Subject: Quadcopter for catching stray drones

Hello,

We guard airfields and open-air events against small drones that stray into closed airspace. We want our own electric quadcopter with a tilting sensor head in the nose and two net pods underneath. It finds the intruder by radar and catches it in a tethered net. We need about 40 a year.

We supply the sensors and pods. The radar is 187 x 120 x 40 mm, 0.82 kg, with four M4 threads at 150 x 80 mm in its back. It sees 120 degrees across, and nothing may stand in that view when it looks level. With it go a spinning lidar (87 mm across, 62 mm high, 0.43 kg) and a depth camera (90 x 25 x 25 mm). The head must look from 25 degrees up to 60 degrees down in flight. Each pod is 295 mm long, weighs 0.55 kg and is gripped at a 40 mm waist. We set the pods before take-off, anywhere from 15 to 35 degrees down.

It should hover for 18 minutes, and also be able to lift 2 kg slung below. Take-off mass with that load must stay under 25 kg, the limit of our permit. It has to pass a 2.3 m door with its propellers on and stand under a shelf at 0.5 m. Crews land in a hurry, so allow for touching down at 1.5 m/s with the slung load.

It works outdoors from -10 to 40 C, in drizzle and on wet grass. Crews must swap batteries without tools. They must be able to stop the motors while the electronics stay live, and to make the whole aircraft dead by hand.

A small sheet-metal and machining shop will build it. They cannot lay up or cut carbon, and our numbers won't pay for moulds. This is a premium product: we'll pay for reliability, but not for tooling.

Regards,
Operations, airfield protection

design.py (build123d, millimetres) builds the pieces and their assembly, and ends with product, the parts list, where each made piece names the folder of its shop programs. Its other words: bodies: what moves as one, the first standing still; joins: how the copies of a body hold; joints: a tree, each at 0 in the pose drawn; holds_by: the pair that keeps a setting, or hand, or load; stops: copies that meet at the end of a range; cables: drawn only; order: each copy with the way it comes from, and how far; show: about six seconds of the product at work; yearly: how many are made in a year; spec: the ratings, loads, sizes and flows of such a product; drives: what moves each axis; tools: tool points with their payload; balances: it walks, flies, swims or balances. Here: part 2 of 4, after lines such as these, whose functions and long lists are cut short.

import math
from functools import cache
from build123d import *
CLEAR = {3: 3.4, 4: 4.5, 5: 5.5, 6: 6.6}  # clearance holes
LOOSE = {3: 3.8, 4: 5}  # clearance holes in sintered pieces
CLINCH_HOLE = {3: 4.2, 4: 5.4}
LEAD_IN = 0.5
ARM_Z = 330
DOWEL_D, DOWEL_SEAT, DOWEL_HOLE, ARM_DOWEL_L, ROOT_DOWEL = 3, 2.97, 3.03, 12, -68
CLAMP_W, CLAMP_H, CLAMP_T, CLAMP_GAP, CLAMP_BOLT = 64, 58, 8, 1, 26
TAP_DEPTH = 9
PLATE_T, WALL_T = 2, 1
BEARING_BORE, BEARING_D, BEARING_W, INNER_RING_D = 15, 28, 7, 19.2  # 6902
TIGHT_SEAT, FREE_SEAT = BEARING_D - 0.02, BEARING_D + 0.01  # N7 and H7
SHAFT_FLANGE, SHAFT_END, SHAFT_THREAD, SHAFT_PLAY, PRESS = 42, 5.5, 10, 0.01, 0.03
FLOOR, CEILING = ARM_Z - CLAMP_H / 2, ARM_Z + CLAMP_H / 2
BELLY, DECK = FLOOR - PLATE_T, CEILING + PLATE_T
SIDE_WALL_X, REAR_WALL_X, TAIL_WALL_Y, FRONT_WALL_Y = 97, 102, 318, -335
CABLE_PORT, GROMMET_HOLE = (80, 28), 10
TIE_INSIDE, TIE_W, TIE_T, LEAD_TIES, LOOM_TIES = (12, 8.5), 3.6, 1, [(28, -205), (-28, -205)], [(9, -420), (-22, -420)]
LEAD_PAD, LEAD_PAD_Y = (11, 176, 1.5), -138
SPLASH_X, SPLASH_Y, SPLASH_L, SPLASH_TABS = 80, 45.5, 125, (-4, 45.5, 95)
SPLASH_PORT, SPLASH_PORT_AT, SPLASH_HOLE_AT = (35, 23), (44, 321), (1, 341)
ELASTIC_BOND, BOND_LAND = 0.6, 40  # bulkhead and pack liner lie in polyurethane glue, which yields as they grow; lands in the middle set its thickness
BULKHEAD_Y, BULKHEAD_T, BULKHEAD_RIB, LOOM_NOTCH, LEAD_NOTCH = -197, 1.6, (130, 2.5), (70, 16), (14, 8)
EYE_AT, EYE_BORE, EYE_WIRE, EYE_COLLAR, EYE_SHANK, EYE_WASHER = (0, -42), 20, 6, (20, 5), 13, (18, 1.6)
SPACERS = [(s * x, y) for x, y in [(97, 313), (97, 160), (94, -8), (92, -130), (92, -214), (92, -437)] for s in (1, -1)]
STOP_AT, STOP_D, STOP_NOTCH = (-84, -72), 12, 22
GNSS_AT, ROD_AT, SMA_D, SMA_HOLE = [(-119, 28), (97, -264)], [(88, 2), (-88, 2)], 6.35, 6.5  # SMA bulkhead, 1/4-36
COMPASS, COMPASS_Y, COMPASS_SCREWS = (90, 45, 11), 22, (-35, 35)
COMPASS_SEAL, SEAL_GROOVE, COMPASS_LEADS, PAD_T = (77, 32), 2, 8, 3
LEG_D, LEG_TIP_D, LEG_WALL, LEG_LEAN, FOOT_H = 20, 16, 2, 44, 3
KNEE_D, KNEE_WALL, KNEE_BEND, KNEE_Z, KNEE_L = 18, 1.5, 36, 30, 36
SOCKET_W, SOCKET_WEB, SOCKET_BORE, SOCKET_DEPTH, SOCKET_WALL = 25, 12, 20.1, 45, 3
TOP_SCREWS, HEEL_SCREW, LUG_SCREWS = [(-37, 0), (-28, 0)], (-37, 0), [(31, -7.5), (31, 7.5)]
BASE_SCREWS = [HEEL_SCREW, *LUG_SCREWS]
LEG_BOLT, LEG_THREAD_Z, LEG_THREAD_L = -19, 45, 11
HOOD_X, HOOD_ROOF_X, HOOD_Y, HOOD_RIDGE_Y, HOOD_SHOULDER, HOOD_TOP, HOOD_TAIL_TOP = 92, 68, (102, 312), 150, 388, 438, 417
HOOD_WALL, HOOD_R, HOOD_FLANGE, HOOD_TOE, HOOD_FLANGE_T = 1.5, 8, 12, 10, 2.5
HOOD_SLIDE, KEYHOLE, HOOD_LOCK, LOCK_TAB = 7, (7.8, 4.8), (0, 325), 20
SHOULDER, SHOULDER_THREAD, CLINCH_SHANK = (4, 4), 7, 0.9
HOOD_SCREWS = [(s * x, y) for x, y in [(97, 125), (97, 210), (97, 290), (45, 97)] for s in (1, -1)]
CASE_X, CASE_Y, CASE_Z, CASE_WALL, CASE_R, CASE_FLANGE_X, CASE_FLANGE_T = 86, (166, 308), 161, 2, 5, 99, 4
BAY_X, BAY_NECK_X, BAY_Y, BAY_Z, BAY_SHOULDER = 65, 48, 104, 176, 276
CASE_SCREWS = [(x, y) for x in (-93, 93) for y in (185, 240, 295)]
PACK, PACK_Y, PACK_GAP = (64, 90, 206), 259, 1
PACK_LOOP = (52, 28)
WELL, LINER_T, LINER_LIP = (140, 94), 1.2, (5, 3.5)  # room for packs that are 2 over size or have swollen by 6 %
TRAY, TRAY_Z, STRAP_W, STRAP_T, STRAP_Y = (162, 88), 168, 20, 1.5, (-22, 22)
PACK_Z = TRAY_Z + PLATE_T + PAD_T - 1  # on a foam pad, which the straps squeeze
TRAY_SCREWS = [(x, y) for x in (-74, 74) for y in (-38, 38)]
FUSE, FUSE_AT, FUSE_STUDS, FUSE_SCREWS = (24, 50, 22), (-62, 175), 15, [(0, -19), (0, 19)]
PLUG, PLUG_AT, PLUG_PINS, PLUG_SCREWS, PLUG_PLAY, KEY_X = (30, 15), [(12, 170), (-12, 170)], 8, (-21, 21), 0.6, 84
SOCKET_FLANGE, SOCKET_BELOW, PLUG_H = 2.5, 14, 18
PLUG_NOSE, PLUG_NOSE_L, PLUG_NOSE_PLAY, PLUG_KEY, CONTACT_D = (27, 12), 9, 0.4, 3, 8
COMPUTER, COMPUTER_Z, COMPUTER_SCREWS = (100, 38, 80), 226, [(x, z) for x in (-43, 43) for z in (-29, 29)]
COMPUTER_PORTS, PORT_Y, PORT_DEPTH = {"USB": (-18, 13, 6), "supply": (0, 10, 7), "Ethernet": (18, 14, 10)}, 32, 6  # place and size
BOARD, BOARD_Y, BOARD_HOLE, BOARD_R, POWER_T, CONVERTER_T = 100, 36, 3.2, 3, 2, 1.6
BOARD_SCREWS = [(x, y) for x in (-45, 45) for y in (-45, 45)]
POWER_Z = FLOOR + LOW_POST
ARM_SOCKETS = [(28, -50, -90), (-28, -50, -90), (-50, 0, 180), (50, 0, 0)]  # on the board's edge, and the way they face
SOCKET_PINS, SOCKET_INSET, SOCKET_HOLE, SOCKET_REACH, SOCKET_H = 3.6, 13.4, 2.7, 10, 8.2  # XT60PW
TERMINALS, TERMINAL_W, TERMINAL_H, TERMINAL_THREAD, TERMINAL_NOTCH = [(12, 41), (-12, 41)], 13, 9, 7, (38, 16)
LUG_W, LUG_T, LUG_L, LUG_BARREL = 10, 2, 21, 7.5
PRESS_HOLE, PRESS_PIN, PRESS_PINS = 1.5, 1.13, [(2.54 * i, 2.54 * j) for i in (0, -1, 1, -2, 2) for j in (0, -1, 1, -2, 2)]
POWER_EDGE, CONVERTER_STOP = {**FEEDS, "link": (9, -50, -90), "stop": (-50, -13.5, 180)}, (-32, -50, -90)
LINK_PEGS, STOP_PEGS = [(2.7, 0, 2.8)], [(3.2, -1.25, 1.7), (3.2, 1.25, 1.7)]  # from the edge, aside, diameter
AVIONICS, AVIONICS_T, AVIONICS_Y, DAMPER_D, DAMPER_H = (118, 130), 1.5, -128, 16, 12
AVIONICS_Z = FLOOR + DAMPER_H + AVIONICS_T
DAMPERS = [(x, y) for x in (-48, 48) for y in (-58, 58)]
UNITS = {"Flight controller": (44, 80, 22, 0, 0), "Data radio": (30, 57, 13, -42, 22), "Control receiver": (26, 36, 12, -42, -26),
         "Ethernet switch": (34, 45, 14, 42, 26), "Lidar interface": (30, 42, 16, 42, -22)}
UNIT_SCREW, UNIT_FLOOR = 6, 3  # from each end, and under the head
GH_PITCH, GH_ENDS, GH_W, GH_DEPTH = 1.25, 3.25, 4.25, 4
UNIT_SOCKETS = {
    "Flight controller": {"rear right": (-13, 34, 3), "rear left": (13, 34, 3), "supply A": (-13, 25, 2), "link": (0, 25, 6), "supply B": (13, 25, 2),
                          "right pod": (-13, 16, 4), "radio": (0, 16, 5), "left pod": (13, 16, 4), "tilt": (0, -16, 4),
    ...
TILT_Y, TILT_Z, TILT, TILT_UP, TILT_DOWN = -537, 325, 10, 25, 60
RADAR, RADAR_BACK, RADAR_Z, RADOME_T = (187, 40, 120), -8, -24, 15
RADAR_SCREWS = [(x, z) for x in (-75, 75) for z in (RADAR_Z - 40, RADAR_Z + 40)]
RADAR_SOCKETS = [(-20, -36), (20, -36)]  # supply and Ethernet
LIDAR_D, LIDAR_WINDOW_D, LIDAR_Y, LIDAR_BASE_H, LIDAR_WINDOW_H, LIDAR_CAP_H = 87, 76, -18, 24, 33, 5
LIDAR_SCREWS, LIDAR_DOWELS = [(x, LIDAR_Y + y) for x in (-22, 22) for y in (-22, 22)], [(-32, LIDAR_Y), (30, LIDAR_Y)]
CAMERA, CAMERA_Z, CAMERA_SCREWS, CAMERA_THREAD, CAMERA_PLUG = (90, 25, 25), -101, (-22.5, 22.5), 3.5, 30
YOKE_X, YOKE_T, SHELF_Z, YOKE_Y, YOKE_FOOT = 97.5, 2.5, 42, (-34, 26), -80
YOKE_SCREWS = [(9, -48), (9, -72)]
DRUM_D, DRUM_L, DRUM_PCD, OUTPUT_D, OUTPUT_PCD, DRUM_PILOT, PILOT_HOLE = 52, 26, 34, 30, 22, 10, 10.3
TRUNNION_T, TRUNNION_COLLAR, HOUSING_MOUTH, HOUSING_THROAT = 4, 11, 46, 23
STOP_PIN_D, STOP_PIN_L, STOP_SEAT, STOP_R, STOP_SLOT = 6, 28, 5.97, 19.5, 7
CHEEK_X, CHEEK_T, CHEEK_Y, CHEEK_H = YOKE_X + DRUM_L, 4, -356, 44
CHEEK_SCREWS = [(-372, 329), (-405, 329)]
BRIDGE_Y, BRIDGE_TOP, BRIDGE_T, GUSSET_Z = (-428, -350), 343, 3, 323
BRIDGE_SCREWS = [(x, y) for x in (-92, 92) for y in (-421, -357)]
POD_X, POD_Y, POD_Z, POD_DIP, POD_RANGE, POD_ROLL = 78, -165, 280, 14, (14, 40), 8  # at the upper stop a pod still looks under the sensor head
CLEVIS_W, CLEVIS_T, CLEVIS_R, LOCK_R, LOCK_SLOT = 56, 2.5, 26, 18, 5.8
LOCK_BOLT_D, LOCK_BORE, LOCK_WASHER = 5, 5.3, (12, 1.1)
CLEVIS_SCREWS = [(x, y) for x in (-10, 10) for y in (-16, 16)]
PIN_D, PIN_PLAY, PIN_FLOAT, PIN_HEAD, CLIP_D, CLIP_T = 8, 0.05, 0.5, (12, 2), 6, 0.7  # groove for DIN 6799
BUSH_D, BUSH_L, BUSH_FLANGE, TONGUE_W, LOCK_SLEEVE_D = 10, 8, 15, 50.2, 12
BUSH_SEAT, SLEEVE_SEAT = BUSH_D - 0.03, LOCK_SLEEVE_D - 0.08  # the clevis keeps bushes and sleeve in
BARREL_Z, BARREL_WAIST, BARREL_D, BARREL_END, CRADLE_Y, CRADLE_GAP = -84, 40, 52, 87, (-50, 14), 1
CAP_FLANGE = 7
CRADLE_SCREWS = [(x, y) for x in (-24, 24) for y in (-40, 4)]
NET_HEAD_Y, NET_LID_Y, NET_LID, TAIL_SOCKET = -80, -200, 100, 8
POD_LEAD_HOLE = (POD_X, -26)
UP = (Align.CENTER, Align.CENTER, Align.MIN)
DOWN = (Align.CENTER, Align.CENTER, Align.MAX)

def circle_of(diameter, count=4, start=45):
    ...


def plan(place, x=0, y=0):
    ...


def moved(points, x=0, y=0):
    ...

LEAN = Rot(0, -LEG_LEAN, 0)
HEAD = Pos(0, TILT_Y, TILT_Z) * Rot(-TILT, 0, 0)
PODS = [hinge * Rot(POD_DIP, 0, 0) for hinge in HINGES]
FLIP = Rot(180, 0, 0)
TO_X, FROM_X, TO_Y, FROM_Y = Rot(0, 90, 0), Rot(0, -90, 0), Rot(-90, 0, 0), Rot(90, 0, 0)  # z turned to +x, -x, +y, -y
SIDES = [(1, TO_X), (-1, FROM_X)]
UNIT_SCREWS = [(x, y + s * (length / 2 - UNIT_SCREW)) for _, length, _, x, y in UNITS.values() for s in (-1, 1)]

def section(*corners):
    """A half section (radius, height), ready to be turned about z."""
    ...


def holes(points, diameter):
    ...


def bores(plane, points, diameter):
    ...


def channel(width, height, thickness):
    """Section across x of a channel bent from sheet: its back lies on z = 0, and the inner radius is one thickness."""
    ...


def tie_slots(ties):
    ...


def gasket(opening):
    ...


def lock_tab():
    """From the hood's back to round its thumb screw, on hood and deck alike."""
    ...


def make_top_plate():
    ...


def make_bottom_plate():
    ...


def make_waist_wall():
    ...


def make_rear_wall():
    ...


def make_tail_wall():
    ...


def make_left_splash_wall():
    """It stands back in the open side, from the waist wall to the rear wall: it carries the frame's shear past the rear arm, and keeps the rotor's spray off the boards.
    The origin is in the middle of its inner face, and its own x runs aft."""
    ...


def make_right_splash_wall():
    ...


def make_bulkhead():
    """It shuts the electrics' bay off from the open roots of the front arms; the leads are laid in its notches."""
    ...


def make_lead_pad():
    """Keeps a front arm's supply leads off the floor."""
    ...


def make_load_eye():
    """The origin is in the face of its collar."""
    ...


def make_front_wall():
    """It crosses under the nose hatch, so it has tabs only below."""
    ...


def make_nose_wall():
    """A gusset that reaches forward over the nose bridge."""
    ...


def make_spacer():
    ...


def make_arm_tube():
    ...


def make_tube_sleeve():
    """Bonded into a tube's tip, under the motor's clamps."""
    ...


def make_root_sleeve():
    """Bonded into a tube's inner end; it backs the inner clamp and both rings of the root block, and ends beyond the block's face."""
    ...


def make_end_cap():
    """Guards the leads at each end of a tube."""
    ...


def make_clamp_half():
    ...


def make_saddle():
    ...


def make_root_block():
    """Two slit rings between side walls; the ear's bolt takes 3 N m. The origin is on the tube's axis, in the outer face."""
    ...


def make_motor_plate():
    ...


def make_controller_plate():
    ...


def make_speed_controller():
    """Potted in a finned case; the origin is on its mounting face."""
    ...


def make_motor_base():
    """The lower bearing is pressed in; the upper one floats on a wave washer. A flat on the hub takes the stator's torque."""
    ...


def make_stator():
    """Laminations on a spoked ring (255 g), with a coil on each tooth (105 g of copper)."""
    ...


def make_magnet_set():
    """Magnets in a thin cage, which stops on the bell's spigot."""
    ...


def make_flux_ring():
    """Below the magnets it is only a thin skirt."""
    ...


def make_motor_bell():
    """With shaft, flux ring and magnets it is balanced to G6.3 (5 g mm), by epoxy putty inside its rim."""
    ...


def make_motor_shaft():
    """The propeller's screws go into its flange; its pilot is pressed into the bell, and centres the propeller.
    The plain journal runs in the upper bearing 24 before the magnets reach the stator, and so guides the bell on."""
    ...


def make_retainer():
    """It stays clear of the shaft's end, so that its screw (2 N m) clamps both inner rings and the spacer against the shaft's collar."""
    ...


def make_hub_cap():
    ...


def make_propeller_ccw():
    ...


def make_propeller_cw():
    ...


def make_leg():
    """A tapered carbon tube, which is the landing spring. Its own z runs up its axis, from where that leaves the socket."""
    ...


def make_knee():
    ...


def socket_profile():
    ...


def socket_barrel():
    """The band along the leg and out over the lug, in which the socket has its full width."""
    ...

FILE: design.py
def make_leg_socket():
    """Stands between the plates; the two screws in its lug bring the leg's thrust to the floor near the side wall, and hold it against a sideways knock on the foot.
    One bolt from the deck keeps and clocks the leg. The origin is where the leg's axis leaves its underside."""
    with BuildPart() as part:
        extrude(Plane.XZ * socket_profile(), amount=SOCKET_W / 2, both=True)
        extrude(Plane.XZ * socket_barrel(), amount=SOCKET_W / 2, both=True, mode=Mode.INTERSECT)
        extrude(Plane.XZ * socket_profile(), amount=SOCKET_WEB / 2, both=True)
        with Locations(LEAN):
            Cylinder(SOCKET_BORE / 2, 2 * SOCKET_DEPTH, mode=Mode.SUBTRACT)
        for screws, z, way in [(BASE_SCREWS, 0, 1), (TOP_SCREWS, CLAMP_H, -1)]:
            extrude(bores(Plane.XY.offset(z), screws, 4), amount=way * TAP_DEPTH, mode=Mode.SUBTRACT)
        for d, depth in [(CLEAR[4], CLAMP_H), (4, -2 * LEG_THREAD_L)]:
            extrude(bores(Plane.XY.offset(LEG_THREAD_Z), [(LEG_BOLT, 0)], d), amount=depth, mode=Mode.SUBTRACT)
    return part.part


def make_foot():
    with BuildPart() as part:
        Cylinder(KNEE_D / 2, FOOT_H, align=UP)
        fillet(part.edges().sort_by(Axis.Z)[0], 1.5)
        bore = KNEE_D / 2 - KNEE_WALL
        Cylinder(bore - 1, FOOT_H + 10, align=UP)
        with Locations(*[(0, 0, FOOT_H + z) for z in (2, 5, 8)]):  # barbs, which bend in the tube
            Cone(bore + 0.4, bore - 1, 2, align=UP)
    return part.part


# ---------------------------------------------------------------- rear housing
def hood_body(wall):
    x, roof, (front, back), low = HOOD_X - wall, HOOD_ROOF_X - 0.6 * wall, HOOD_Y, DECK - 2 * HOOD_R
    with BuildPart() as part:
        with BuildSketch(Plane.XZ.offset(-front)):
            Polygon((-x, low), (x, low), (x, HOOD_SHOULDER - wall / 4), (roof, HOOD_TOP - wall), (-roof, HOOD_TOP - wall), (-x, HOOD_SHOULDER - wall / 4), align=None)
        extrude(amount=front - back)
        with BuildSketch(Plane.YZ):
            Polygon((front + wall, low), (back - wall, low), (back - wall, HOOD_TAIL_TOP - wall), (HOOD_RIDGE_Y, HOOD_TOP - wall), (front + wall, HOOD_TOP - wall), align=None)
        extrude(amount=HOOD_X, both=True, mode=Mode.INTERSECT)
        fillet(part.edges(), HOOD_R - wall)
        split(bisect_by=Plane.XY.offset(DECK))
    return part.part


def make_hood():
    """It slides forward under the heads of eight screws, which stay in the deck; one thumb screw at the tail keeps it there."""
    with BuildPart() as part:
        with BuildSketch(Plane.XY.offset(DECK)):
            with Locations((0, HOOD_Y[0] + 2)):
                RectangleRounded(2 * (HOOD_X + HOOD_FLANGE), HOOD_Y[1] - HOOD_Y[0] - 2 * HOOD_SLIDE, 4, align=(Align.CENTER, Align.MIN))
            with Locations((0, HOOD_Y[0])):
                RectangleRounded(2 * HOOD_ROOF_X, 2 * HOOD_TOE, 4)
            add(lock_tab())
            add(holes([HOOD_LOCK], LOOSE[4]), mode=Mode.SUBTRACT)
            with Locations(*[(x + math.copysign(4, x), y - HOOD_SLIDE / 2) for x, y in SPACERS[2:4]]):  # round the frame's screws
                RectangleRounded(16, 8 + HOOD_SLIDE, 3, mode=Mode.SUBTRACT)
            with Locations(*moved(HOOD_SCREWS, y=-HOOD_SLIDE / 2)):  # keyholes
                SlotCenterToCenter(HOOD_SLIDE, KEYHOLE[1], rotation=90, mode=Mode.SUBTRACT)
            add(holes(moved(HOOD_SCREWS, y=-HOOD_SLIDE), KEYHOLE[0]), mode=Mode.SUBTRACT)
        extrude(amount=HOOD_FLANGE_T)
        add(hood_body(0))
        add(hood_body(HOOD_WALL), mode=Mode.SUBTRACT)
        with Locations(*[(x, HOOD_Y[1], HOOD_SHOULDER) for x in range(-48, 49, 12)]):  # vents in the back
            Box(4, 3 * HOOD_WALL, 24, mode=Mode.SUBTRACT)
    return part.part


def case_body(wall):
    bay, neck = BAY_X - wall, BAY_NECK_X - wall
    with BuildPart() as part:
        with BuildSketch(Plane.XZ.offset(-BAY_Y - wall)):
            Polygon((-bay, CASE_Z), (bay, CASE_Z), (bay, BAY_SHOULDER - wall / 2), (neck, BELLY - 6 - wall / 2), (neck, BELLY), (-neck, BELLY),
                    (-neck, BELLY - 6 - wall / 2), (-bay, BAY_SHOULDER - wall / 2), align=None)
        extrude(amount=BAY_Y - CASE_Y[0] - CASE_R)
        with BuildSketch(Plane.YZ):
            Polygon((BAY_Y, BAY_Z + wall), (CASE_Y[0] + 2 * CASE_R, CASE_Z + 2 + wall), (CASE_Y[0] + 2 * CASE_R, BELLY), (BAY_Y, BELLY), align=None)
        extrude(amount=BAY_X, both=True, mode=Mode.INTERSECT)
        with BuildSketch(Plane.XY.offset(CASE_Z + wall)):
            with Locations((0, sum(CASE_Y) / 2)):
                RectangleRounded(2 * (CASE_X - wall), CASE_Y[1] - CASE_Y[0] - 2 * wall, CASE_R - wall)
        extrude(amount=BELLY - CASE_Z - wall)
    return part.part


def make_lower_case():
    floor, side, rib_x, well_front = CASE_Z + CASE_WALL, CASE_X - 1, COMPUTER[0] / 2 + 1, PACK_Y - WELL[1] / 2
    with BuildPart() as part:
        with BuildSketch(Plane.XY.offset(BELLY)):
            with Locations((0, CASE_SCREWS[1][1])):
                RectangleRounded(2 * CASE_FLANGE_X, 130, 4)
            add(holes(CASE_SCREWS, LOOSE[4]), mode=Mode.SUBTRACT)
        extrude(amount=-CASE_FLANGE_T)
        add(case_body(0))
        add(case_body(CASE_WALL), mode=Mode.SUBTRACT)
        # Flat guides ahead of the packs, feet for the tray, and vents
        with BuildSketch(Plane.XY.offset(floor)):
            for s in (1, -1):
                with Locations((s * (side + rib_x) / 2, well_front - CASE_WALL / 2)):
                    Rectangle(side - rib_x, CASE_WALL)
        extrude(amount=BELLY - floor)
        extrude(bores(Plane.XY.offset(floor), moved(TRAY_SCREWS, y=PACK_Y), 10), amount=TRAY_Z - floor)
        extrude(bores(Plane.XY.offset(CASE_Z), moved(TRAY_SCREWS, y=PACK_Y), LOOSE[3]), amount=TRAY_Z - CASE_Z, mode=Mode.SUBTRACT)
        extrude(bores(Plane.XZ.offset(-BAY_Y), moved(COMPUTER_SCREWS, y=COMPUTER_Z), LOOSE[3]), amount=-CASE_WALL, mode=Mode.SUBTRACT)
        with BuildSketch(Plane.XY.offset(CASE_Z)):
            with Locations(*[(x, (BAY_Y + CASE_Y[0]) / 2) for x in range(-48, 49, 12)]):
                SlotOverall(44, 6, rotation=90)
        extrude(amount=BAY_Z - CASE_Z + CASE_WALL, mode=Mode.SUBTRACT)
        extrude(bores(Plane.XY.offset(CASE_Z), [(0, PACK_Y)], 6), amount=CASE_WALL, mode=Mode.SUBTRACT)  # drain
    return part.part


def make_battery_tray():
    with BuildPart() as part:
        with BuildSketch():
            RectangleRounded(*TRAY, 4)
            with Locations(*[(s * (PACK[0] + (PACK_GAP + STRAP_T) / 2 + 0.5), y) for s in (1, -1) for y in STRAP_Y]):
                RectangleRounded(STRAP_T + 2, STRAP_W + 2, 1, mode=Mode.SUBTRACT)
            with GridLocations(0, 24, 1, 3):  # along the span, so that the strips between them carry the packs
                SlotOverall(112, 8, mode=Mode.SUBTRACT)
            add(holes(TRAY_SCREWS, CLINCH_HOLE[3]), mode=Mode.SUBTRACT)
        extrude(amount=PLATE_T)
    return part.part


def make_battery_pad():
    with BuildPart() as part:
        with BuildSketch():
            RectangleRounded(2 * PACK[0] - 2, TRAY[1] - 2, 4)
        extrude(amount=PAD_T)
    return part.part


def make_pack_liner():
    """Lines the well through both plates, so that the packs meet no metal edge. The origin is under its lip."""
    (wide, long), deep = WELL, DECK + ELASTIC_BOND - BELLY - 0.3
    with BuildPart() as part:
        with BuildSketch():
            RectangleRounded(wide + 2 * LINER_LIP[0], long + 2 * LINER_LIP[1], 6)
        extrude(amount=PLATE_T)
        Box(BOND_LAND, long + 2 * LINER_LIP[1], ELASTIC_BOND, align=DOWN)
        with BuildSketch():
            RectangleRounded(wide + 2 * LINER_T, long + 2 * LINER_T, 4 + LINER_T)
        extrude(amount=-deep)
        with BuildSketch():
            RectangleRounded(wide, long, 4)
        extrude(amount=deep, both=True, mode=Mode.SUBTRACT)
        chamfer(part.faces().sort_by(Axis.Z)[-1].inner_wires()[0].edges(), 1.5)
    return part.part


def make_battery_pack():
    """Its lifting loop stands between the two straps."""
    wide, high = PACK_LOOP
    with BuildPart() as part:
        Box(*PACK, align=UP)
        fillet(part.edges().filter_by(Axis.Y), 3)
        with BuildSketch(Plane.XZ):
            with Locations((0, PACK[2])):
                RectangleRounded(wide + 2 * STRAP_T, 2 * (high + STRAP_T), 14 + STRAP_T)
                RectangleRounded(wide, 2 * high, 14, mode=Mode.SUBTRACT)
        extrude(amount=STRAP_W / 2, both=True)
    return part.part


def make_battery_strap():
    """Round both packs and the tray; the origin is under the tray."""
    wide, high = 2 * PACK[0] + PACK_GAP, PACK_Z + PACK[2] - TRAY_Z
    with BuildPart() as part:
        with BuildSketch(Plane.XZ):
            with Locations((0, high / 2)):
                RectangleRounded(wide + 2 * STRAP_T, high + 2 * STRAP_T, STRAP_T)
                Rectangle(wide, high, mode=Mode.SUBTRACT)
        extrude(amount=STRAP_W / 2, both=True)
    return part.part


def keyed(size, play=0):
    """A plug's outline in the socket's face; the two cut corners are at the plus contact."""
    with BuildSketch(Plane.XY.offset(SOCKET_FLANGE)) as sketch:
        Rectangle(size[0] + play, size[1] + play)
        chamfer(sketch.vertices().group_by(Axis.X)[0], PLUG_KEY)
    return sketch.sketch


def make_battery_socket():
    """Its pins stand back in a keyed shroud, which takes the plug one way only."""
    depth = PLUG_NOSE_L + 1
    with BuildPart() as part:
        with BuildSketch():
            RectangleRounded(PLUG_SCREWS[1] - PLUG_SCREWS[0] + 8, PLUG[1] + 3, 3)
            add(holes([(x, 0) for x in PLUG_SCREWS], CLEAR[3]), mode=Mode.SUBTRACT)
        extrude(amount=SOCKET_FLANGE)
        with BuildSketch():
            RectangleRounded(*PLUG, 2)
        extrude(amount=-SOCKET_BELOW)
        extrude(keyed(PLUG_NOSE, PLUG_NOSE_PLAY), amount=-depth, mode=Mode.SUBTRACT)
        extrude(bores(Plane.XY.offset(SOCKET_FLANGE - depth), [(-PLUG_PINS, 0), (PLUG_PINS, 0)], CONTACT_D), amount=PLUG_NOSE_L)
    return part.part


def make_battery_plug():
    """The pack's live contacts are sprung sleeves inside its nose."""
    with BuildPart() as part:
        extrude(keyed(PLUG), amount=PLUG_H)
        extrude(keyed(PLUG_NOSE), amount=-PLUG_NOSE_L)
        extrude(bores(Plane.XY.offset(SOCKET_FLANGE), [(-PLUG_PINS, 0), (PLUG_PINS, 0)], CONTACT_D), amount=-PLUG_NOSE_L, mode=Mode.SUBTRACT)
    return part.part


def make_isolating_key():
    """A plug with its contacts bridged, which joins the two packs; pulled out by its ring, it leaves everything dead."""
    with BuildPart() as part:
        add(make_battery_plug())
        with BuildSketch(Plane.XZ):
            with Locations((0, SOCKET_FLANGE + PLUG_H + 11)):
                Circle(14)
                Circle(10.5, mode=Mode.SUBTRACT)
        extrude(amount=3, both=True)
    return part.part


def make_main_fuse():
    """In its holder, under a lid that snaps off upward."""
    wide, long, high = FUSE
    with BuildPart() as part:
        Box(wide, long, high / 3, align=UP)
        Box(wide - 2, long - 2, high, align=UP)
        chamfer(part.edges().group_by(Axis.Z)[-1], 2)
        extrude(holes(FUSE_SCREWS, 3), amount=6, mode=Mode.SUBTRACT)
    return part.part


def make_computer():
    """A carrier board with its module under a finned sink; the origin is on its mounting face."""
    wide, deep, high = COMPUTER
    with BuildPart() as part:
        Box(wide, deep, high, align=(Align.CENTER, Align.MIN, Align.CENTER))
        with Locations(*[(x, deep, -high / 2) for x in range(-45, 46, 6)]):
            Box(4, 16, high - 2 * PORT_DEPTH, align=(Align.CENTER, Align.MAX, Align.MIN), mode=Mode.SUBTRACT)
        for x, *size in COMPUTER_PORTS.values():
            with Locations((x, PORT_Y, high / 2)):
                Box(*size, PORT_DEPTH, align=DOWN, mode=Mode.SUBTRACT)
        extrude(bores(Plane.XZ, COMPUTER_SCREWS, 3), amount=-7, mode=Mode.SUBTRACT)
    return part.part


# ---------------------------------------------------------------- electrics
def bare_board():
    with BuildSketch() as sketch:
        RectangleRounded(BOARD, BOARD, BOARD_R)
        add(holes(BOARD_SCREWS, BOARD_HOLE), mode=Mode.SUBTRACT)
    return sketch.sketch


def peg_holes(edge, pegs):
    """For the pegs of a socket that lies on a board's edge."""
    x, y, heading = edge
    with BuildSketch() as sketch:
        for inset, aside, d in pegs:
            add(holes([plan(Pos(x, y) * Rot(0, 0, heading), -inset, aside)], d))
    return sketch.sketch


def make_power_board():
    with BuildPart() as part:
        extrude(bare_board(), amount=POWER_T)
        pins = [plan(Pos(x, y) * Rot(0, 0, heading), -SOCKET_INSET, s * SOCKET_PINS) for x, y, heading in ARM_SOCKETS for s in (1, -1)]
        extrude(holes(pins, SOCKET_HOLE), amount=POWER_T, mode=Mode.SUBTRACT)
        extrude(holes([pin for at in TERMINALS for pin in moved(PRESS_PINS, *at)], PRESS_HOLE), amount=POWER_T, mode=Mode.SUBTRACT)
        for edge, pegs in [(POWER_EDGE["link"], LINK_PEGS), (POWER_EDGE["stop"], STOP_PEGS)]:
            extrude(peg_holes(edge, pegs), amount=POWER_T, mode=Mode.SUBTRACT)
    return part.part


def make_converter_board():
    with BuildPart() as part:
        with BuildSketch():
            add(bare_board())
            with Locations((0, BOARD / 2)):  # a driver reaches the battery terminals through it
                RectangleRounded(TERMINAL_NOTCH[0], 2 * TERMINAL_NOTCH[1], BOARD_R, mode=Mode.SUBTRACT)
            add(peg_holes(CONVERTER_STOP, STOP_PEGS), mode=Mode.SUBTRACT)
        extrude(amount=CONVERTER_T)
    return part.part


def make_battery_terminal():
    with BuildPart() as part:
        Box(TERMINAL_W, TERMINAL_W, TERMINAL_H, align=UP)
        with BuildSketch():
            with Locations(*PRESS_PINS):  # their corners cut into the holes' copper
                Rectangle(PRESS_PIN, PRESS_PIN)
        extrude(amount=-POWER_T - 1)
        extrude(bores(Plane.XY.offset(TERMINAL_H), [(0, 0)], 5), amount=-TERMINAL_THREAD, mode=Mode.SUBTRACT)
    return part.part


def make_cable_lug():
    """Its barrel points to +y."""
    with BuildPart() as part:
        with BuildSketch():
            Circle(LUG_W / 2)
            Rectangle(LUG_W, LUG_W, align=(Align.CENTER, Align.MIN))
            Circle(CLEAR[5] / 2, mode=Mode.SUBTRACT)
        extrude(amount=LUG_T)
        extrude(bores(Plane.XZ.offset(-LUG_L), [(0, LUG_T)], LUG_BARREL), amount=LUG_L - LUG_W + 1)
    return part.part


def make_arm_plug():
    """An XT60 socket that lies on the board's edge, with its plug; it faces +x."""
    with BuildPart() as part:
        with BuildSketch(Plane.YZ.offset(-16)) as sketch:
            Rectangle(16, SOCKET_H, align=(Align.CENTER, Align.MIN))
            chamfer(sketch.vertices().group_by(Axis.X)[0], 2.5)  # the key
        extrude(amount=16 + SOCKET_REACH)
    return part.part


def make_avionics_tray():
    """With its units it weighs 0.23 kg, and swings on its dampers at 19 Hz: well under the rotors' 43 Hz."""
    with BuildPart() as part:
        with BuildSketch():
            RectangleRounded(*AVIONICS, 6)
            for wide, long, _, x, y in UNITS.values():
                with Locations((x, y)):
                    RectangleRounded(wide - 8, long - 4 * UNIT_SCREW, 4, mode=Mode.SUBTRACT)
            with GridLocations(0, AVIONICS[1], 1, 2):
                RectangleRounded(52, 40, 6, mode=Mode.SUBTRACT)
            add(holes(DAMPERS, CLEAR[3]), mode=Mode.SUBTRACT)
            add(holes(UNIT_SCREWS, CLINCH_HOLE[3]), mode=Mode.SUBTRACT)
        extrude(amount=AVIONICS_T)
    return part.part


def make_tray_damper():
    """A hollow silicone ball between two threaded ends."""
    r, end, middle, skin = DAMPER_D / 2, 3.5, DAMPER_H / 2, 1
    lower = [(r - skin, middle), (4.5, end), (3 / 2, end), (3 / 2, 0), (5, 0), (5, end - skin), (r, middle - skin / 2)]
    with BuildPart() as part:
        revolve(section(*lower, *[(x, DAMPER_H - z) for x, z in lower[:0:-1]]), Axis.Z)
    return part.part


def make_unit(name):
    """A cased electronic unit, with two sunk screw holes and its sockets in the lid."""
    wide, long, high, *_ = UNITS[name]
    screws = [(0, s * (long / 2 - UNIT_SCREW)) for s in (1, -1)]
    with BuildPart() as part:
        with BuildSketch():
            RectangleRounded(wide, long, 3)
        extrude(amount=high)
        chamfer(part.edges().group_by(Axis.Z)[-1], 1)
        for x, y, pins in UNIT_SOCKETS[name].values():
            with Locations((x, y, high)):
                Box(GH_ENDS + pins * GH_PITCH, GH_W, GH_DEPTH, align=DOWN, mode=Mode.SUBTRACT)
        extrude(holes(screws, CLEAR[3]), amount=high, mode=Mode.SUBTRACT)
        extrude(bores(Plane.XY.offset(UNIT_FLOOR), screws, 6.5), amount=high, mode=Mode.SUBTRACT)
    return part.part


def make_satellite_receiver():
    with BuildPart() as part:
        with BuildSketch():
            RectangleRounded(*COMPASS[:2], 3)
        extrude(amount=COMPASS[2])
        chamfer(part.edges().group_by(Axis.Z)[-1], 1)
        extrude(holes([(x, 0) for x in COMPASS_SCREWS], 3), amount=6, mode=Mode.SUBTRACT)
        extrude(gasket(COMPASS_SEAL), amount=SEAL_GROOVE, mode=Mode.SUBTRACT)
    return part.part


def make_receiver_seal():
    with BuildPart() as part:
        extrude(gasket(COMPASS_SEAL), amount=PAD_T)
    return part.part


def make_satellite_antenna():
    with BuildPart() as part:
        Cylinder(11.5, 60, align=UP)
        fillet(part.edges().sort_by(Axis.Z)[-1], 2)
        Cylinder(SMA_D / 2, 9, align=DOWN)
    return part.part


def make_rod_antenna():
    with BuildPart() as part:
        revolve(section((0, -9), (SMA_D / 2, -9), (SMA_D / 2, 20), (5, 21), (5, 56), (3.5, 57), (3.5, 66), (4.5, 67), (4.5, 125), (3.5, 128), (3.5, 218), (2, 220), (0, 220)), Axis.Z)
        for z, high in [(0, 2), (9, 8)]:  # the bulkhead's collar and the coupling nut
            with BuildSketch(Plane.XY.offset(z)):
                RegularPolygon(4.5, 6, major_radius=False)
            extrude(amount=high)
    return part.part


def make_whip_antenna():
    """It reaches out of the frame along its own z, and hangs from a knuckle toward its own -x."""
    knuckle, droop, long = 37, 74, 133
    with BuildPart() as part:
        revolve(section((0, -9), (SMA_D / 2, -9), (SMA_D / 2, 0), (5, 0), (5, knuckle), (0, knuckle)), Axis.Z)
        extrude(bores(Plane.XZ, [(0, knuckle)], 14), amount=6.5, both=True)
        with Locations(Pos(0, 0, knuckle) * Rot(0, -droop, 0)):
            Cone(6, 3, long, align=UP)
    return part.part


def make_arming_switch():
    """The origin is behind the panel."""
    with BuildPart() as part:
        Box(13, 8, 14, align=DOWN)
        revolve(section((0, 0), (SMA_D / 2, 0), (SMA_D / 2, 9), (1.5, 9), (1.5, 12), (2.6, 13), (2.6, 23), (0, 24)), Axis.Z)
    return part.part


def make_stop_switch():
    with BuildPart() as part:
        revolve(section((0, -20), (8, -20), (8, 0), (STOP_D / 2, 0), (STOP_D / 2, 18), (3, 19), (3, 28), (5.8, 29), (5.8, 40), (4.8, 41), (0, 41)), Axis.Z)
    return part.part


# ---------------------------------------------------------------- sensor head
def make_nose_bridge():
    """Carries both cheeks, and is screwed down on the floor beside the nose walls and spacers. The origin is on the floor, under the middle of the rotors."""
    with BuildPart() as part:
        extrude(Plane.XZ.offset(-BRIDGE_Y[1]) * channel(2 * CHEEK_X, BRIDGE_TOP - FLOOR, BRIDGE_T), amount=BRIDGE_Y[1] - BRIDGE_Y[0])
        with BuildSketch():
            with Locations((0, sum(BRIDGE_Y) / 2)):
                RectangleRounded(140, 46, 10)
            add(holes(BRIDGE_SCREWS, CLINCH_HOLE[4]))
            add(tie_slots(LOOM_TIES))
        extrude(amount=BRIDGE_T, mode=Mode.SUBTRACT)
        extrude(bores(Plane.YZ, moved(CHEEK_SCREWS, y=-FLOOR), CLINCH_HOLE[4]), amount=CHEEK_X, both=True, mode=Mode.SUBTRACT)
    return part.part


def make_nose_cheek():
    """Its own x runs aft from the tilt axis."""
    with BuildPart() as part:
        with BuildSketch() as sketch:
            r, back = DRUM_D / 2, CHEEK_Y - TILT_Y
            with BuildLine():
                Polyline((0, -r), (back, -r + 2), (back, CHEEK_H - r + 2), (back / 2, CHEEK_H - r + 2), (0, r))
                ThreePointArc((0, r), (-r, 0), (0, -r))
            make_face()
            fillet(sketch.vertices().group_by(Axis.X)[-1], 4)
            add(holes(circle_of(DRUM_PCD), CLEAR[3]), mode=Mode.SUBTRACT)
            add(holes([(0, 0)], PILOT_HOLE), mode=Mode.SUBTRACT)
            add(holes(moved(CHEEK_SCREWS, -TILT_Y, -TILT_Z), CLEAR[4]), mode=Mode.SUBTRACT)
        extrude(amount=CHEEK_T)
    return part.part

def make_yoke():
    """The lidar stands on its shelf, and its two sides hang on the tilt axis."""
    front, back = YOKE_Y
    with BuildPart() as part:
        extrude(Plane((0, front, SHELF_Z), (1, 0, 0), (0, 1, 0)) * channel(2 * YOKE_X, SHELF_Z - YOKE_FOOT, YOKE_T), amount=back - front)
        with BuildSketch(Plane.YZ) as sketch:
            Polygon((front, SHELF_Z), (front, -14), (-3, -34), (-3, YOKE_FOOT), (20, YOKE_FOOT), (back, -20), (back, SHELF_Z), align=None)
            fillet(sketch.vertices().filter_by_position(Axis.Y, YOKE_FOOT, 0), 5)
            add(holes(circle_of(OUTPUT_PCD) + YOKE_SCREWS, CLEAR[3]), mode=Mode.SUBTRACT)
            add(holes([(0, 0)], PILOT_HOLE), mode=Mode.SUBTRACT)
            with BuildLine(mode=Mode.PRIVATE) as slot:  # for the stop pin, which catches the head 1.5 degrees past its range when the power is off
                CenterArc((0, 0), STOP_R, 180 - TILT_DOWN, TILT_DOWN + TILT_UP)
            SlotArc(slot.wire(), STOP_SLOT, mode=Mode.SUBTRACT)
        extrude(amount=YOKE_X, both=True, mode=Mode.INTERSECT)
        shelf = Plane.XY.offset(SHELF_Z)
        extrude(bores(shelf, [(0, LIDAR_Y)], LIDAR_D), amount=-YOKE_T)
        extrude(bores(shelf, LIDAR_SCREWS, CLEAR[3]), amount=-YOKE_T, mode=Mode.SUBTRACT)
        extrude(bores(shelf, LIDAR_DOWELS, DOWEL_SEAT), amount=-YOKE_T, mode=Mode.SUBTRACT)
    return part.part


def make_radar_plate():
    """Takes the radar and the camera from behind; its window leaves the radar's fins in the air."""
    inner, low, high = YOKE_X - YOKE_T, YOKE_FOOT, YOKE_SCREWS[0][1] + 8
    with BuildPart() as part:
        extrude(Plane((0, RADAR_BACK, low), (1, 0, 0), (0, 0, 1)) * channel(2 * inner, 26, PLATE_T), amount=high - low)
        with BuildSketch(Plane.XZ.offset(-RADAR_BACK)):
            with Locations((0, RADAR_Z - 10)):
                RectangleRounded(2 * inner - 16, RADAR[2] - 2, 4)
            with Locations((0, CAMERA_Z + 6)):
                RectangleRounded(70, 36, 6)
        extrude(amount=-PLATE_T)
        with BuildSketch(Plane.XZ.offset(-RADAR_BACK)):
            with Locations((0, RADAR_Z - 4)):
                RectangleRounded(132, 80, 10)
            add(holes(RADAR_SCREWS, CLEAR[4]))
            add(holes([(x, CAMERA_Z) for x in CAMERA_SCREWS], CLEAR[3]))
        extrude(amount=-PLATE_T, mode=Mode.SUBTRACT)
        extrude(bores(Plane.YZ, YOKE_SCREWS, CLINCH_HOLE[3]), amount=inner, both=True, mode=Mode.SUBTRACT)
    return part.part


def make_trunnion():
    """Its own z runs outward from the yoke."""
    journal, end, c = (BEARING_BORE - 2 * SHAFT_PLAY) / 2, TRUNNION_COLLAR + BEARING_W + 1, LEAD_IN
    with BuildPart() as part:
        revolve(section((3, -2), (DRUM_PILOT / 2 - c, -2), (DRUM_PILOT / 2, c - 2), (DRUM_PILOT / 2, 0), (OUTPUT_D / 2, 0), (OUTPUT_D / 2, TRUNNION_T), (8.5, TRUNNION_T),
                        (8.5, TRUNNION_COLLAR), (journal, TRUNNION_COLLAR), (journal, end - c), (journal - c, end), (3, end)), Axis.Z)
        extrude(holes(circle_of(OUTPUT_PCD), 3), amount=TRUNNION_T, mode=Mode.SUBTRACT)
    return part.part


def make_bearing_housing():
    r, seat, shoulder, c = DRUM_D / 2, TIGHT_SEAT / 2, TRUNNION_COLLAR + BEARING_W, LEAD_IN
    with BuildPart() as part:
        revolve(section((HOUSING_MOUTH / 2, 1), (r - c, 1), (r, 1 + c), (r, DRUM_L), (DRUM_PILOT / 2, DRUM_L), (DRUM_PILOT / 2, DRUM_L + 2 - c), (DRUM_PILOT / 2 - c, DRUM_L + 2),
                        (3, DRUM_L + 2), (3, DRUM_L - 3), (HOUSING_THROAT / 2, DRUM_L - 3), (HOUSING_THROAT / 2, shoulder), (seat, shoulder), (seat, TRUNNION_COLLAR + c),
                        (seat + c, TRUNNION_COLLAR), (HOUSING_MOUTH / 2, TRUNNION_COLLAR)), Axis.Z)
        extrude(holes([(0, -STOP_R)], STOP_SEAT), amount=DRUM_L, mode=Mode.SUBTRACT)
        extrude(bores(Plane.XY.offset(DRUM_L), circle_of(DRUM_PCD), 3), amount=-7, mode=Mode.SUBTRACT)
    return part.part


def make_tilt_actuator():
    with BuildPart() as part:
        revolve(section((0, 6), (OUTPUT_D / 2 + 0.05, 6), (OUTPUT_D / 2 + 0.05, 1), (DRUM_D / 2 - 1, 1), (DRUM_D / 2, 2), (DRUM_D / 2, DRUM_L), (DRUM_PILOT / 2, DRUM_L),
                        (DRUM_PILOT / 2, DRUM_L + 2), (0, DRUM_L + 2)), Axis.Z)
        extrude(bores(Plane.XY.offset(DRUM_L), circle_of(DRUM_PCD), 3), amount=-7, mode=Mode.SUBTRACT)
    return part.part


def make_tilt_output():
    with BuildPart() as part:
        Cylinder(OUTPUT_D / 2, 5.95, align=UP)
        Cylinder(DRUM_PILOT / 2, 2, align=DOWN)
        extrude(holes(circle_of(OUTPUT_PCD), 3), amount=5, mode=Mode.SUBTRACT)
    return part.part


def make_radar():
    """The chassis, finned behind; the origin is the middle of its back."""
    wide, deep, high = RADAR
    with BuildPart() as part:
        with BuildSketch(Plane.XZ):
            RectangleRounded(wide - 4, high - 4, 6)
        extrude(amount=deep - RADOME_T)
        with Locations(*[(x, 0, 6) for x in range(-60, 61, 8)]):
            Box(5, 7, 70, align=(Align.CENTER, Align.MAX, Align.CENTER), mode=Mode.SUBTRACT)
        extrude(bores(Plane.XZ, RADAR_SOCKETS, 12), amount=-10)
        extrude(bores(Plane.XZ, moved(RADAR_SCREWS, y=-RADAR_Z), 4), amount=8, mode=Mode.SUBTRACT)
    return part.part


def make_radome():
    wide, deep, high = RADAR
    with BuildPart() as part:
        with BuildSketch(Plane.XZ.offset(deep - RADOME_T)):
            RectangleRounded(wide, high, 7)
        extrude(amount=RADOME_T)
        fillet(part.edges().group_by(Axis.Y)[0], 2.5)
        with BuildSketch(Plane.XZ.offset(deep)):  # the rib between the two antenna panels
            SlotOverall(wide - 12, 3.5)
        extrude(amount=2.5)
    return part.part


def make_lidar_base():
    with BuildPart() as part:
        Cylinder(LIDAR_D / 2, LIDAR_BASE_H, align=UP)
        chamfer(part.edges().sort_by(Axis.Z)[-1], 4)
        with Locations((0, 0, 3)):
            with PolarLocations(LIDAR_D / 2, 32):
                Box(9, 4.5, LIDAR_BASE_H, align=UP, mode=Mode.SUBTRACT)
        extrude(bores(Plane.XZ.offset(-30), [(0, 11)], 12), amount=-20)  # socket
        extrude(holes(moved(LIDAR_SCREWS, y=-LIDAR_Y), 3), amount=6, mode=Mode.SUBTRACT)
        extrude(holes(moved(LIDAR_DOWELS, y=-LIDAR_Y), DOWEL_D + 0.1), amount=6, mode=Mode.SUBTRACT)
        with Locations((0, 0, LIDAR_BASE_H)):
            Cylinder(6.03, 10, align=DOWN, mode=Mode.SUBTRACT)
    return part.part


def make_lidar_window():
    with BuildPart() as part:
        with BuildSketch(Plane.XY.offset(LIDAR_BASE_H)):
            Circle(LIDAR_WINDOW_D / 2)
            Circle(LIDAR_WINDOW_D / 2 - 2, mode=Mode.SUBTRACT)
        extrude(amount=LIDAR_WINDOW_H)
    return part.part


def make_lidar_cap():
    with BuildPart() as part:
        with Locations((0, 0, LIDAR_BASE_H + LIDAR_WINDOW_H)):
            Cylinder(LIDAR_WINDOW_D / 2, LIDAR_CAP_H, align=UP)
        chamfer(part.edges().sort_by(Axis.Z)[-1], 1)
    return part.part


def make_lidar_rotor():
    with BuildPart() as part:
        with Locations((0, 0, LIDAR_BASE_H + 0.05)):
            Cylinder(6, 10, align=DOWN)
            Cylinder(LIDAR_WINDOW_D / 2 - 4, LIDAR_WINDOW_H - 0.5, align=UP)
        extrude(bores(Plane.XZ.offset(22), [(x, LIDAR_BASE_H + LIDAR_WINDOW_H / 2) for x in (-12, 12)], 20), amount=20, mode=Mode.SUBTRACT)  # lenses
    return part.part


def make_depth_camera():
    wide, deep, high = CAMERA
    with BuildPart() as part:
        with BuildSketch(Plane.XZ):
            SlotOverall(wide, high)
        extrude(amount=deep)
        fillet(part.edges().group_by(Axis.Y)[0], 1.5)
        with BuildSketch(Plane.XZ.offset(deep)):
            SlotOverall(wide - 5, high - 5)
        extrude(amount=-2, mode=Mode.SUBTRACT)
        extrude(bores(Plane.XZ, [(x, 0) for x in CAMERA_SCREWS], 3), amount=CAMERA_THREAD, mode=Mode.SUBTRACT)
    return part.part


def make_camera_plug():
    """The USB plug in the camera's right end, with its two lock screws."""
    wide, deep, high = CAMERA
    face = Plane.YZ.offset(high / 2 - wide / 2)
    with BuildPart() as part:
        with BuildSketch(face):
            with Locations((-deep / 2, 0)):
                RectangleRounded(10, 22, 3)
        extrude(amount=-high / 2 - CAMERA_PLUG / 2)
        extrude(bores(face, [(-deep / 2, 0)], 7), amount=-high / 2 - CAMERA_PLUG)
        extrude(bores(face, [(-deep / 2, z) for z in (-7.5, 7.5)], 4.5), amount=-high / 2 - CAMERA_PLUG)
        with BuildSketch(Plane.XZ):
            SlotOverall(wide, high)
        extrude(amount=deep, mode=Mode.SUBTRACT)
    return part.part


def make_camera_glass():
    wide, deep, high = CAMERA
    with BuildPart() as part:
        with BuildSketch(Plane.XZ.offset(deep)):
            SlotOverall(wide - 5, high - 5)
        extrude(amount=-2)
        extrude(bores(Plane.XZ.offset(deep), [(x, 0) for x in (-32, -4, 18, 33)], 8), amount=-0.6, mode=Mode.SUBTRACT)
    return part.part


# ---------------------------------------------------------------- pod mounts
def make_pod_clevis():
    """The ends of its curved slots are the stops."""
    top, play = BELLY - POD_Z, math.degrees((LOCK_SLOT - LOCK_BOLT_D) / 2 / LOCK_R)
    with BuildPart() as part:
        extrude(Plane((0, -CLEVIS_R, top), (1, 0, 0), (0, 1, 0)) * channel(CLEVIS_W, top + CLEVIS_R, CLEVIS_T), amount=2 * CLEVIS_R)
        with BuildSketch(Plane.YZ):
            Circle(CLEVIS_R)
            Rectangle(2 * CLEVIS_R, CLEVIS_R, align=(Align.CENTER, Align.MIN))
            Circle(PIN_D / 2, mode=Mode.SUBTRACT)
            with BuildLine(mode=Mode.PRIVATE) as slot:
                CenterArc((0, 0), LOCK_R, POD_RANGE[0] + play - 90, POD_RANGE[1] - POD_RANGE[0] - 2 * play)
            SlotArc(slot.wire(), LOCK_SLOT, mode=Mode.SUBTRACT)
        extrude(amount=CLEVIS_W / 2, both=True, mode=Mode.INTERSECT)
        extrude(bores(Plane.XY.offset(top), CLEVIS_SCREWS, CLEAR[4]), amount=-CLEVIS_T, mode=Mode.SUBTRACT)
    return part.part


def make_hinge_pin():
    r, groove, c = (PIN_D - PIN_PLAY) / 2, -CLEVIS_W - PIN_FLOAT, LEAD_IN
    end = groove - CLIP_T - 2.2
    with BuildPart() as part:
        revolve(section((0, end), (r - c, end), (r, end + c), (r, groove - CLIP_T - 0.05), (CLIP_D / 2, groove - CLIP_T - 0.05), (CLIP_D / 2, groove), (r, groove), (r, 0),
                        (PIN_HEAD[0] / 2, 0), (PIN_HEAD[0] / 2, PIN_HEAD[1]), (0, PIN_HEAD[1])), Axis.Z)
    return part.part


def make_pod_cradle():
    (front, back), split_z, shoulder = CRADLE_Y, BARREL_Z + CRADLE_GAP / 2, -20
    with BuildPart() as part:
        with BuildSketch(Plane.YZ) as sketch:
            Polygon((front, split_z), (back, split_z), (back, -59), (back + 10, shoulder), (front + 10, shoulder), (front, -59), align=None)
            fillet(sketch.vertices().filter_by_position(Axis.Y, -60, 0), 4)
            Circle(CLEVIS_R + 1, mode=Mode.SUBTRACT)
        extrude(amount=CLEVIS_W / 2, both=True)
        with BuildSketch(Plane.YZ) as sketch:  # the tongue
            Polygon((-22, -30), (20, -30), (20, shoulder), (8, 4), (-8, 4), (-22, shoulder), align=None)
            Circle(9.5)
        extrude(amount=TONGUE_W / 2, both=True)
        with BuildSketch(Plane.XZ):  # forked
            with Locations((0, -12)):
                RectangleRounded(TONGUE_W - 2 * BUSH_L - 2, 60, 5)
        extrude(amount=CLEVIS_R + 2, both=True, mode=Mode.SUBTRACT)
        with BuildSketch(Plane.XZ.offset(-back - 10)):  # hollow from behind
            with Locations((0, -46)):
                RectangleRounded(CLEVIS_W - 6, 30, 5)
        extrude(amount=back - front - 4, mode=Mode.SUBTRACT)
        extrude(bores(Plane.XZ, [(0, BARREL_Z)], BARREL_WAIST), amount=-front, both=True, mode=Mode.SUBTRACT)
        extrude(bores(Plane.YZ, [(0, 0)], BUSH_SEAT), amount=CLEVIS_W, both=True, mode=Mode.SUBTRACT)
        extrude(bores(Plane.YZ, [(0, -LOCK_R)], SLEEVE_SEAT), amount=CLEVIS_W, both=True, mode=Mode.SUBTRACT)
        for s in (1, -1):
            extrude(bores(Plane.YZ.offset(s * TONGUE_W / 2), [(0, 0)], BUSH_FLANGE + 0.6), amount=-s, mode=Mode.SUBTRACT)
        extrude(bores(Plane.XY.offset(split_z), CRADLE_SCREWS, 4), amount=9, mode=Mode.SUBTRACT)  # for heat-set inserts M3
    return part.part


def make_cradle_cap():
    """Four screws draw it across a gap onto the pod's waist. The origin is on the barrel's axis."""
    front, back = CRADLE_Y
    with BuildPart() as part:
        with BuildSketch(Plane.XZ.offset(-back)):
            Circle(BARREL_D / 2)
            Rectangle(CLEVIS_W, 2 * CAP_FLANGE)
            Circle(BARREL_WAIST / 2, mode=Mode.SUBTRACT)
            with Locations((0, -CRADLE_GAP / 2)):
                Rectangle(CLEVIS_W, CLEVIS_W, align=(Align.CENTER, Align.MIN), mode=Mode.SUBTRACT)
        extrude(amount=back - front)
        extrude(holes(CRADLE_SCREWS, LOOSE[3]), amount=-CAP_FLANGE, mode=Mode.SUBTRACT)
        extrude(bores(Plane.XY.offset(-CAP_FLANGE), CRADLE_SCREWS, 6.5), amount=-BARREL_D, mode=Mode.SUBTRACT)
    return part.part


def make_pod_body():
    """The closed body of a net pod; its own z runs aft."""
    (front, back), r, waist = CRADLE_Y, BARREL_D / 2, BARREL_WAIST / 2
    with BuildPart() as part:
        revolve(section((0, NET_HEAD_Y), (r, NET_HEAD_Y), (r + 2, NET_HEAD_Y + 2), (r + 2, front - 6), (r, front - 4), (r, front - 0.3), (waist, front - 0.3), (waist, back + 0.3),
                        (r, back + 0.3), (r, 56), (r - 1.5, 56), (r - 1.5, 59), (r + 1, 59), (r + 1, BARREL_END - 8), (r - 5, BARREL_END), (6, BARREL_END), (6, BARREL_END + TAIL_SOCKET),
                        (0, BARREL_END + TAIL_SOCKET)), Axis.Z)
        with BuildSketch(Plane.XY.offset(NET_HEAD_Y + 3)):  # the collar with spanner flats
            RegularPolygon(r + 2.5, 6, major_radius=False)
            Circle(r + 5.5, mode=Mode.INTERSECT)
        extrude(amount=11)
        with Locations(Pos(1 - r, 0, back + 9) * FROM_X):  # the screw in its right side
            add(make_screw(5, 5))
    return part.part


def make_pod_head():
    """The closed, tapered box in front of it."""
    with BuildPart() as part:
        for z, side, r in [(NET_HEAD_Y, 50, 18), (NET_HEAD_Y - 30, 62, 16), (NET_LID_Y + 32, NET_LID - 8, 12), (NET_LID_Y + 10, NET_LID - 3, 7)]:
            with BuildSketch(Plane.XY.offset(z)):
                RectangleRounded(side, side, r)
        loft(ruled=True)
        for k in range(4):  # a rib along each edge
            with BuildSketch(Plane.XZ.rotated((0, 0, 45 + 90 * k))):
                Polygon((20, NET_LID_Y + 10), (62, NET_LID_Y + 10), (52, NET_HEAD_Y - 33), (30, NET_HEAD_Y - 20), (20, NET_HEAD_Y - 20), align=None)
            extrude(amount=4, both=True)
        with BuildSketch(Plane.XY.offset(NET_HEAD_Y - 26)):  # the band round its neck
            RectangleRounded(68, 68, 17)
        extrude(amount=-8)
        with BuildSketch(Plane.XY.offset(NET_LID_Y)):
            RectangleRounded(NET_LID, NET_LID, 7)
        extrude(amount=10)
        chamfer(part.edges().group_by(Axis.Z)[0], 1)
    return part.part


# ---------------------------------------------------------------- standard parts
CAP_HEAD = {3: (5.5, 3, 2.5), 4: (7, 4, 3), 5: (8.5, 5, 4), 6: (10, 6, 5)}  # diameter, height, key
BUTTON_HEAD = {3: (5.7, 1.65, 2), 4: (7.6, 2.2, 2.5), 5: (9.5, 2.75, 3)}
LOCK_NUT = {4: (7, 3.2, 5), 5: (8, 3.5, 5), 6: (10, 5.2, 7)}  # across flats, height of the hexagon, height
CLINCH_BODY = {3: (6.3, 1.5), 4: (7.9, 2)}


@cache
def make_screw(d, length, button=False):
    head, high, key = (BUTTON_HEAD if button else CAP_HEAD)[d]
    crown = [(head / 2, 0.15 * high), (0.42 * head, 0.6 * high), (0.27 * head, high)] if button else [(head / 2, 0.9 * high), (head / 2 - 0.1 * high, high)]
    with BuildPart() as part:
        revolve(section((0, -length), (d / 2, -length), (d / 2, 0), (head / 2, 0), *crown, (0, high)), Axis.Z)
        with BuildSketch(Plane.XY.offset(high)):
            RegularPolygon(key / 2, 6, major_radius=False)
        extrude(amount=-0.55 * high, mode=Mode.SUBTRACT)
    return part.part


@cache
def make_nut(d, flats, hexagon, high):
    with BuildPart() as part:
        with BuildSketch():
            RegularPolygon(flats / 2, 6, major_radius=False)
        extrude(amount=hexagon)
        Cylinder(0.46 * flats, high, align=UP)
        Cylinder(d / 2, high, align=UP, mode=Mode.SUBTRACT)
    return part.part


@cache
def make_clinch_nut(d):
    body, high = CLINCH_BODY[d]
    with BuildPart() as part:
        revolve(section((d / 2, -CLINCH_SHANK), (CLINCH_HOLE[d] / 2, -CLINCH_SHANK), (CLINCH_HOLE[d] / 2, 0), (body / 2, 0), (body / 2, high), (d / 2, high)), Axis.Z)
    return part.part


def make_ring(bore, outside, high):
    """Washers, sleeves, posts, dowels and the rings of bearings."""
    with BuildPart() as part:
        Cylinder(outside / 2, high, align=UP)
        if bore:
            Cylinder(bore / 2, high, align=UP, mode=Mode.SUBTRACT)
    return part.part


def make_insert():
    with BuildPart() as part:
        Cylinder(2, 6, align=DOWN)
        Cylinder(1.5, 6, align=DOWN, mode=Mode.SUBTRACT)
    return part.part


def make_thumb_screw():
    with BuildPart() as part:
        revolve(section((0, -8), (2, -8), (2, 0), (4, 0), (4, 4), (6.5, 6), (7, 6.5), (7, 9.5), (6.5, 10), (0, 10)), Axis.Z)
    return part.part


def make_captive_lock_nut():
    with BuildPart() as part:
        add(make_nut(4, *LOCK_NUT[4]))
        Cylinder(CLINCH_HOLE[4] / 2, CLINCH_SHANK, align=DOWN)
        Cylinder(4 / 2, CLINCH_SHANK, align=DOWN, mode=Mode.SUBTRACT)
    return part.part


def make_shoulder_screw():
    """The origin is in the end of its shoulder."""
    with BuildPart() as part:
        with Locations((0, 0, SHOULDER[1])):
            add(make_screw(*SHOULDER))
        Cylinder(3 / 2, SHOULDER_THREAD, align=DOWN)
    return part.part


def make_standoff(high):
    with BuildPart() as part:
        with BuildSketch():
            RegularPolygon(5.5 / 2, 6, major_radius=False)
        extrude(amount=high)
        Cylinder(1.5, 6, align=DOWN)
        with Locations((0, 0, high)):
            Cylinder(1.5, 5, align=DOWN, mode=Mode.SUBTRACT)
    return part.part


def make_bush():
    with BuildPart() as part:
        revolve(section((PIN_D / 2, -BUSH_L), (BUSH_D / 2, -BUSH_L), (BUSH_D / 2, -1), (BUSH_FLANGE / 2, -1), (BUSH_FLANGE / 2, 0), (PIN_D / 2, 0)), Axis.Z)
    return part.part


def make_e_clip():
    with BuildPart() as part:
        with BuildSketch():
            Circle(6)
            Circle(CLIP_D / 2, mode=Mode.SUBTRACT)
            Rectangle(6, 5.3, align=(Align.MIN, Align.CENTER), mode=Mode.SUBTRACT)
        extrude(amount=CLIP_T)
    return part.part


def make_cable_tie(wide, high):
    """Closed round leads, or through two slots round a sheet and the leads that lie on it."""
    with BuildPart() as part:
        with BuildSketch(Plane.XZ):
            with Locations((0, high / 2)):
                RectangleRounded(wide + 2 * TIE_T, high + 2 * TIE_T, TIE_T)
                Rectangle(wide, high, mode=Mode.SUBTRACT)
        extrude(amount=TIE_W / 2, both=True)
        with Locations((0, 0, high)):
            Box(5, 6, 4, align=UP)
    return part.part


def make_grommet(long, wide, sheet, lining):
    """For a hole or slot of that size, in sheet that lies on z = 0."""
    with BuildPart() as part:
        for grow, z, high, mode in [(3, -1.5, 1.5, Mode.ADD), (0, 0, sheet, Mode.ADD), (3, sheet, 1.5, Mode.ADD), (-2 * lining, -1.5, sheet + 3, Mode.SUBTRACT)]:
            with BuildSketch(Plane.XY.offset(z)):
                Circle((wide + grow) / 2) if long == wide else SlotOverall(long + grow, wide + grow)
            extrude(amount=high, mode=mode)
    return part.part


# ---------------------------------------------------------------- assembly
if __name__ == "__main__":
    top, flange = CLAMP_H / 2, DECK - ARM_Z
    stack, tray = Pos(0, BOARD_Y, 0), Pos(0, AVIONICS_Y, AVIONICS_Z)
    lidar, radar, camera = HEAD * Pos(0, LIDAR_Y, SHELF_Z), HEAD * Pos(0, RADAR_BACK, RADAR_Z), HEAD * Pos(0, RADAR_BACK, CAMERA_Z)
    left_drum, right_drum = Pos(YOKE_X, TILT_Y, TILT_Z) * TO_X, Pos(-YOKE_X, TILT_Y, TILT_Z) * FROM_X
    lengthwise = [Plane((s * x - WALL_T / 2, 0, ARM_Z), (0, 1, 0), (1, 0, 0)).location for x in (SIDE_WALL_X, REAR_WALL_X) for s in (1, -1)]
    computer, barrels = Pos(0, BAY_Y + CASE_WALL, COMPUTER_Z), [pod * Pos(0, 0, BARREL_Z) * TO_Y for pod in PODS]
    unit = {name: tray * Pos(x, y) * make_unit(name) for name, (*_, x, y) in UNITS.items()}
    spacer, waist_wall, rear_wall, nose_wall = make_spacer(), make_waist_wall(), make_rear_wall(), make_nose_wall()
    tube, sleeve, end_cap, clamp, saddle, root = make_arm_tube(), make_tube_sleeve(), make_end_cap(), make_clamp_half(), make_saddle(), make_root_block()
    motor_plate, esc_plate, esc = make_motor_plate(), make_controller_plate(), make_speed_controller()
    base, stator, magnets, flux_ring, bell = make_motor_base(), make_stator(), make_magnet_set(), make_flux_ring(), make_motor_bell()
    shaft, retainer, hub_cap, prop_cw, prop_ccw = make_motor_shaft(), make_retainer(), make_hub_cap(), make_propeller_cw(), make_propeller_ccw()
    inner_ring, outer_ring = make_ring(BEARING_BORE, INNER_RING_D, BEARING_W), make_ring(INNER_RING_D + 0.5, BEARING_D, BEARING_W)
    leg, knee, socket, foot, cheek, root_sleeve = make_leg(), make_knee(), make_leg_socket(), make_foot(), make_nose_cheek(), make_root_sleeve()
    clevis, pin, cradle, cradle_cap, bush = make_pod_clevis(), make_hinge_pin(), make_pod_cradle(), make_cradle_cap(), make_bush()
    pod_body, pod_head, pack, strap, arm_plug = make_pod_body(), make_pod_head(), make_battery_pack(), make_battery_strap(), make_arm_plug()
    nut = {d: make_nut(d, *sizes) for d, sizes in LOCK_NUT.items()}
    thumb_screw, cable_tie, insert, e_clip, sma_nut = make_thumb_screw(), make_cable_tie(*TIE_INSIDE), make_insert(), make_e_clip(), make_nut(SMA_D, 8, 2, 2)
    damper, mount_nut, hood_screw = make_tray_damper(), make_captive_lock_nut(), make_shoulder_screw()
    left_bay, right_bay = (Plane((s * SPLASH_X, SPLASH_Y, ARM_Z), (0, s, 0), (s, 0, 0)).location for s in (1, -1))
    left_panel, right_panel = (Pos(s * SPLASH_X, *SPLASH_HOLE_AT) * turn for s, turn in SIDES)
    terminals = [stack * Pos(x, y, POWER_Z + POWER_T) for x, y in TERMINALS]

    assembly = Compound(children=[
        Pos(0, 0, BELLY) * make_bottom_plate(),  # Bottom plate-1
        Pos(0, 0, CEILING) * make_top_plate(),  # Top plate-1
        *[place * waist_wall for place in lengthwise[:2]],  # Waist wall
        *[place * nose_wall for place in lengthwise[:2]],  # Nose wall
        *[place * rear_wall for place in lengthwise[2:]],  # Rear wall
        Pos(0, TAIL_WALL_Y + WALL_T / 2, ARM_Z) * FROM_Y * make_tail_wall(),  # Tail wall-1
        Pos(0, FRONT_WALL_Y + WALL_T / 2, ARM_Z) * FROM_Y * make_front_wall(),  # Front wall-1
        Pos(0, FRONT_WALL_Y + WALL_T / 2, ARM_Z) * FROM_Y * make_grommet(*CABLE_PORT, WALL_T, 1.5),  # Nose grommet-1
        left_bay * make_left_splash_wall(),  # Left splash wall-1
        right_bay * make_right_splash_wall(),  # Right splash wall-1
        *[Plane((s * SPLASH_X, *SPLASH_PORT_AT), (0, s, 0), (s, 0, 0)).location * make_grommet(*SPLASH_PORT, WALL_T, 1.5) for s in (1, -1)],  # Side grommet
        Pos(0, BULKHEAD_Y, FLOOR + ELASTIC_BOND) * make_bulkhead(),  # Bulkhead-1
        *[Pos(x, LEAD_PAD_Y, FLOOR) * make_lead_pad() for x, _ in LEAD_TIES],  # Lead pad
        Pos(*EYE_AT, BELLY) * FLIP * make_load_eye(),  # Load eye-1
        Pos(*EYE_AT, FLOOR) * make_ring(6.4, *EYE_WASHER),  # Eye washer-1
        Pos(*EYE_AT, FLOOR + EYE_WASHER[1]) * nut[6],  # Eye nut-1
        *[Pos(s * POD_LEAD_HOLE[0], POD_LEAD_HOLE[1], BELLY) * make_grommet(GROMMET_HOLE, GROMMET_HOLE, PLATE_T, 2) for s in (1, -1)],  # Belly grommet
        *[Pos(x, y, z) * cable_tie for z, ties in [(BELLY, LEAD_TIES), (FLOOR, LOOM_TIES)] for x, y in ties],  # Cable tie
        *[Pos(x, y, FLOOR) * spacer for x, y in SPACERS],  # Spacer
        *[Pos(x, y, z) * turn * make_screw(3, 8, True) for z, turn in [(BELLY, FLIP), (DECK, Rot())] for x, y in SPACERS],  # Spacer screw
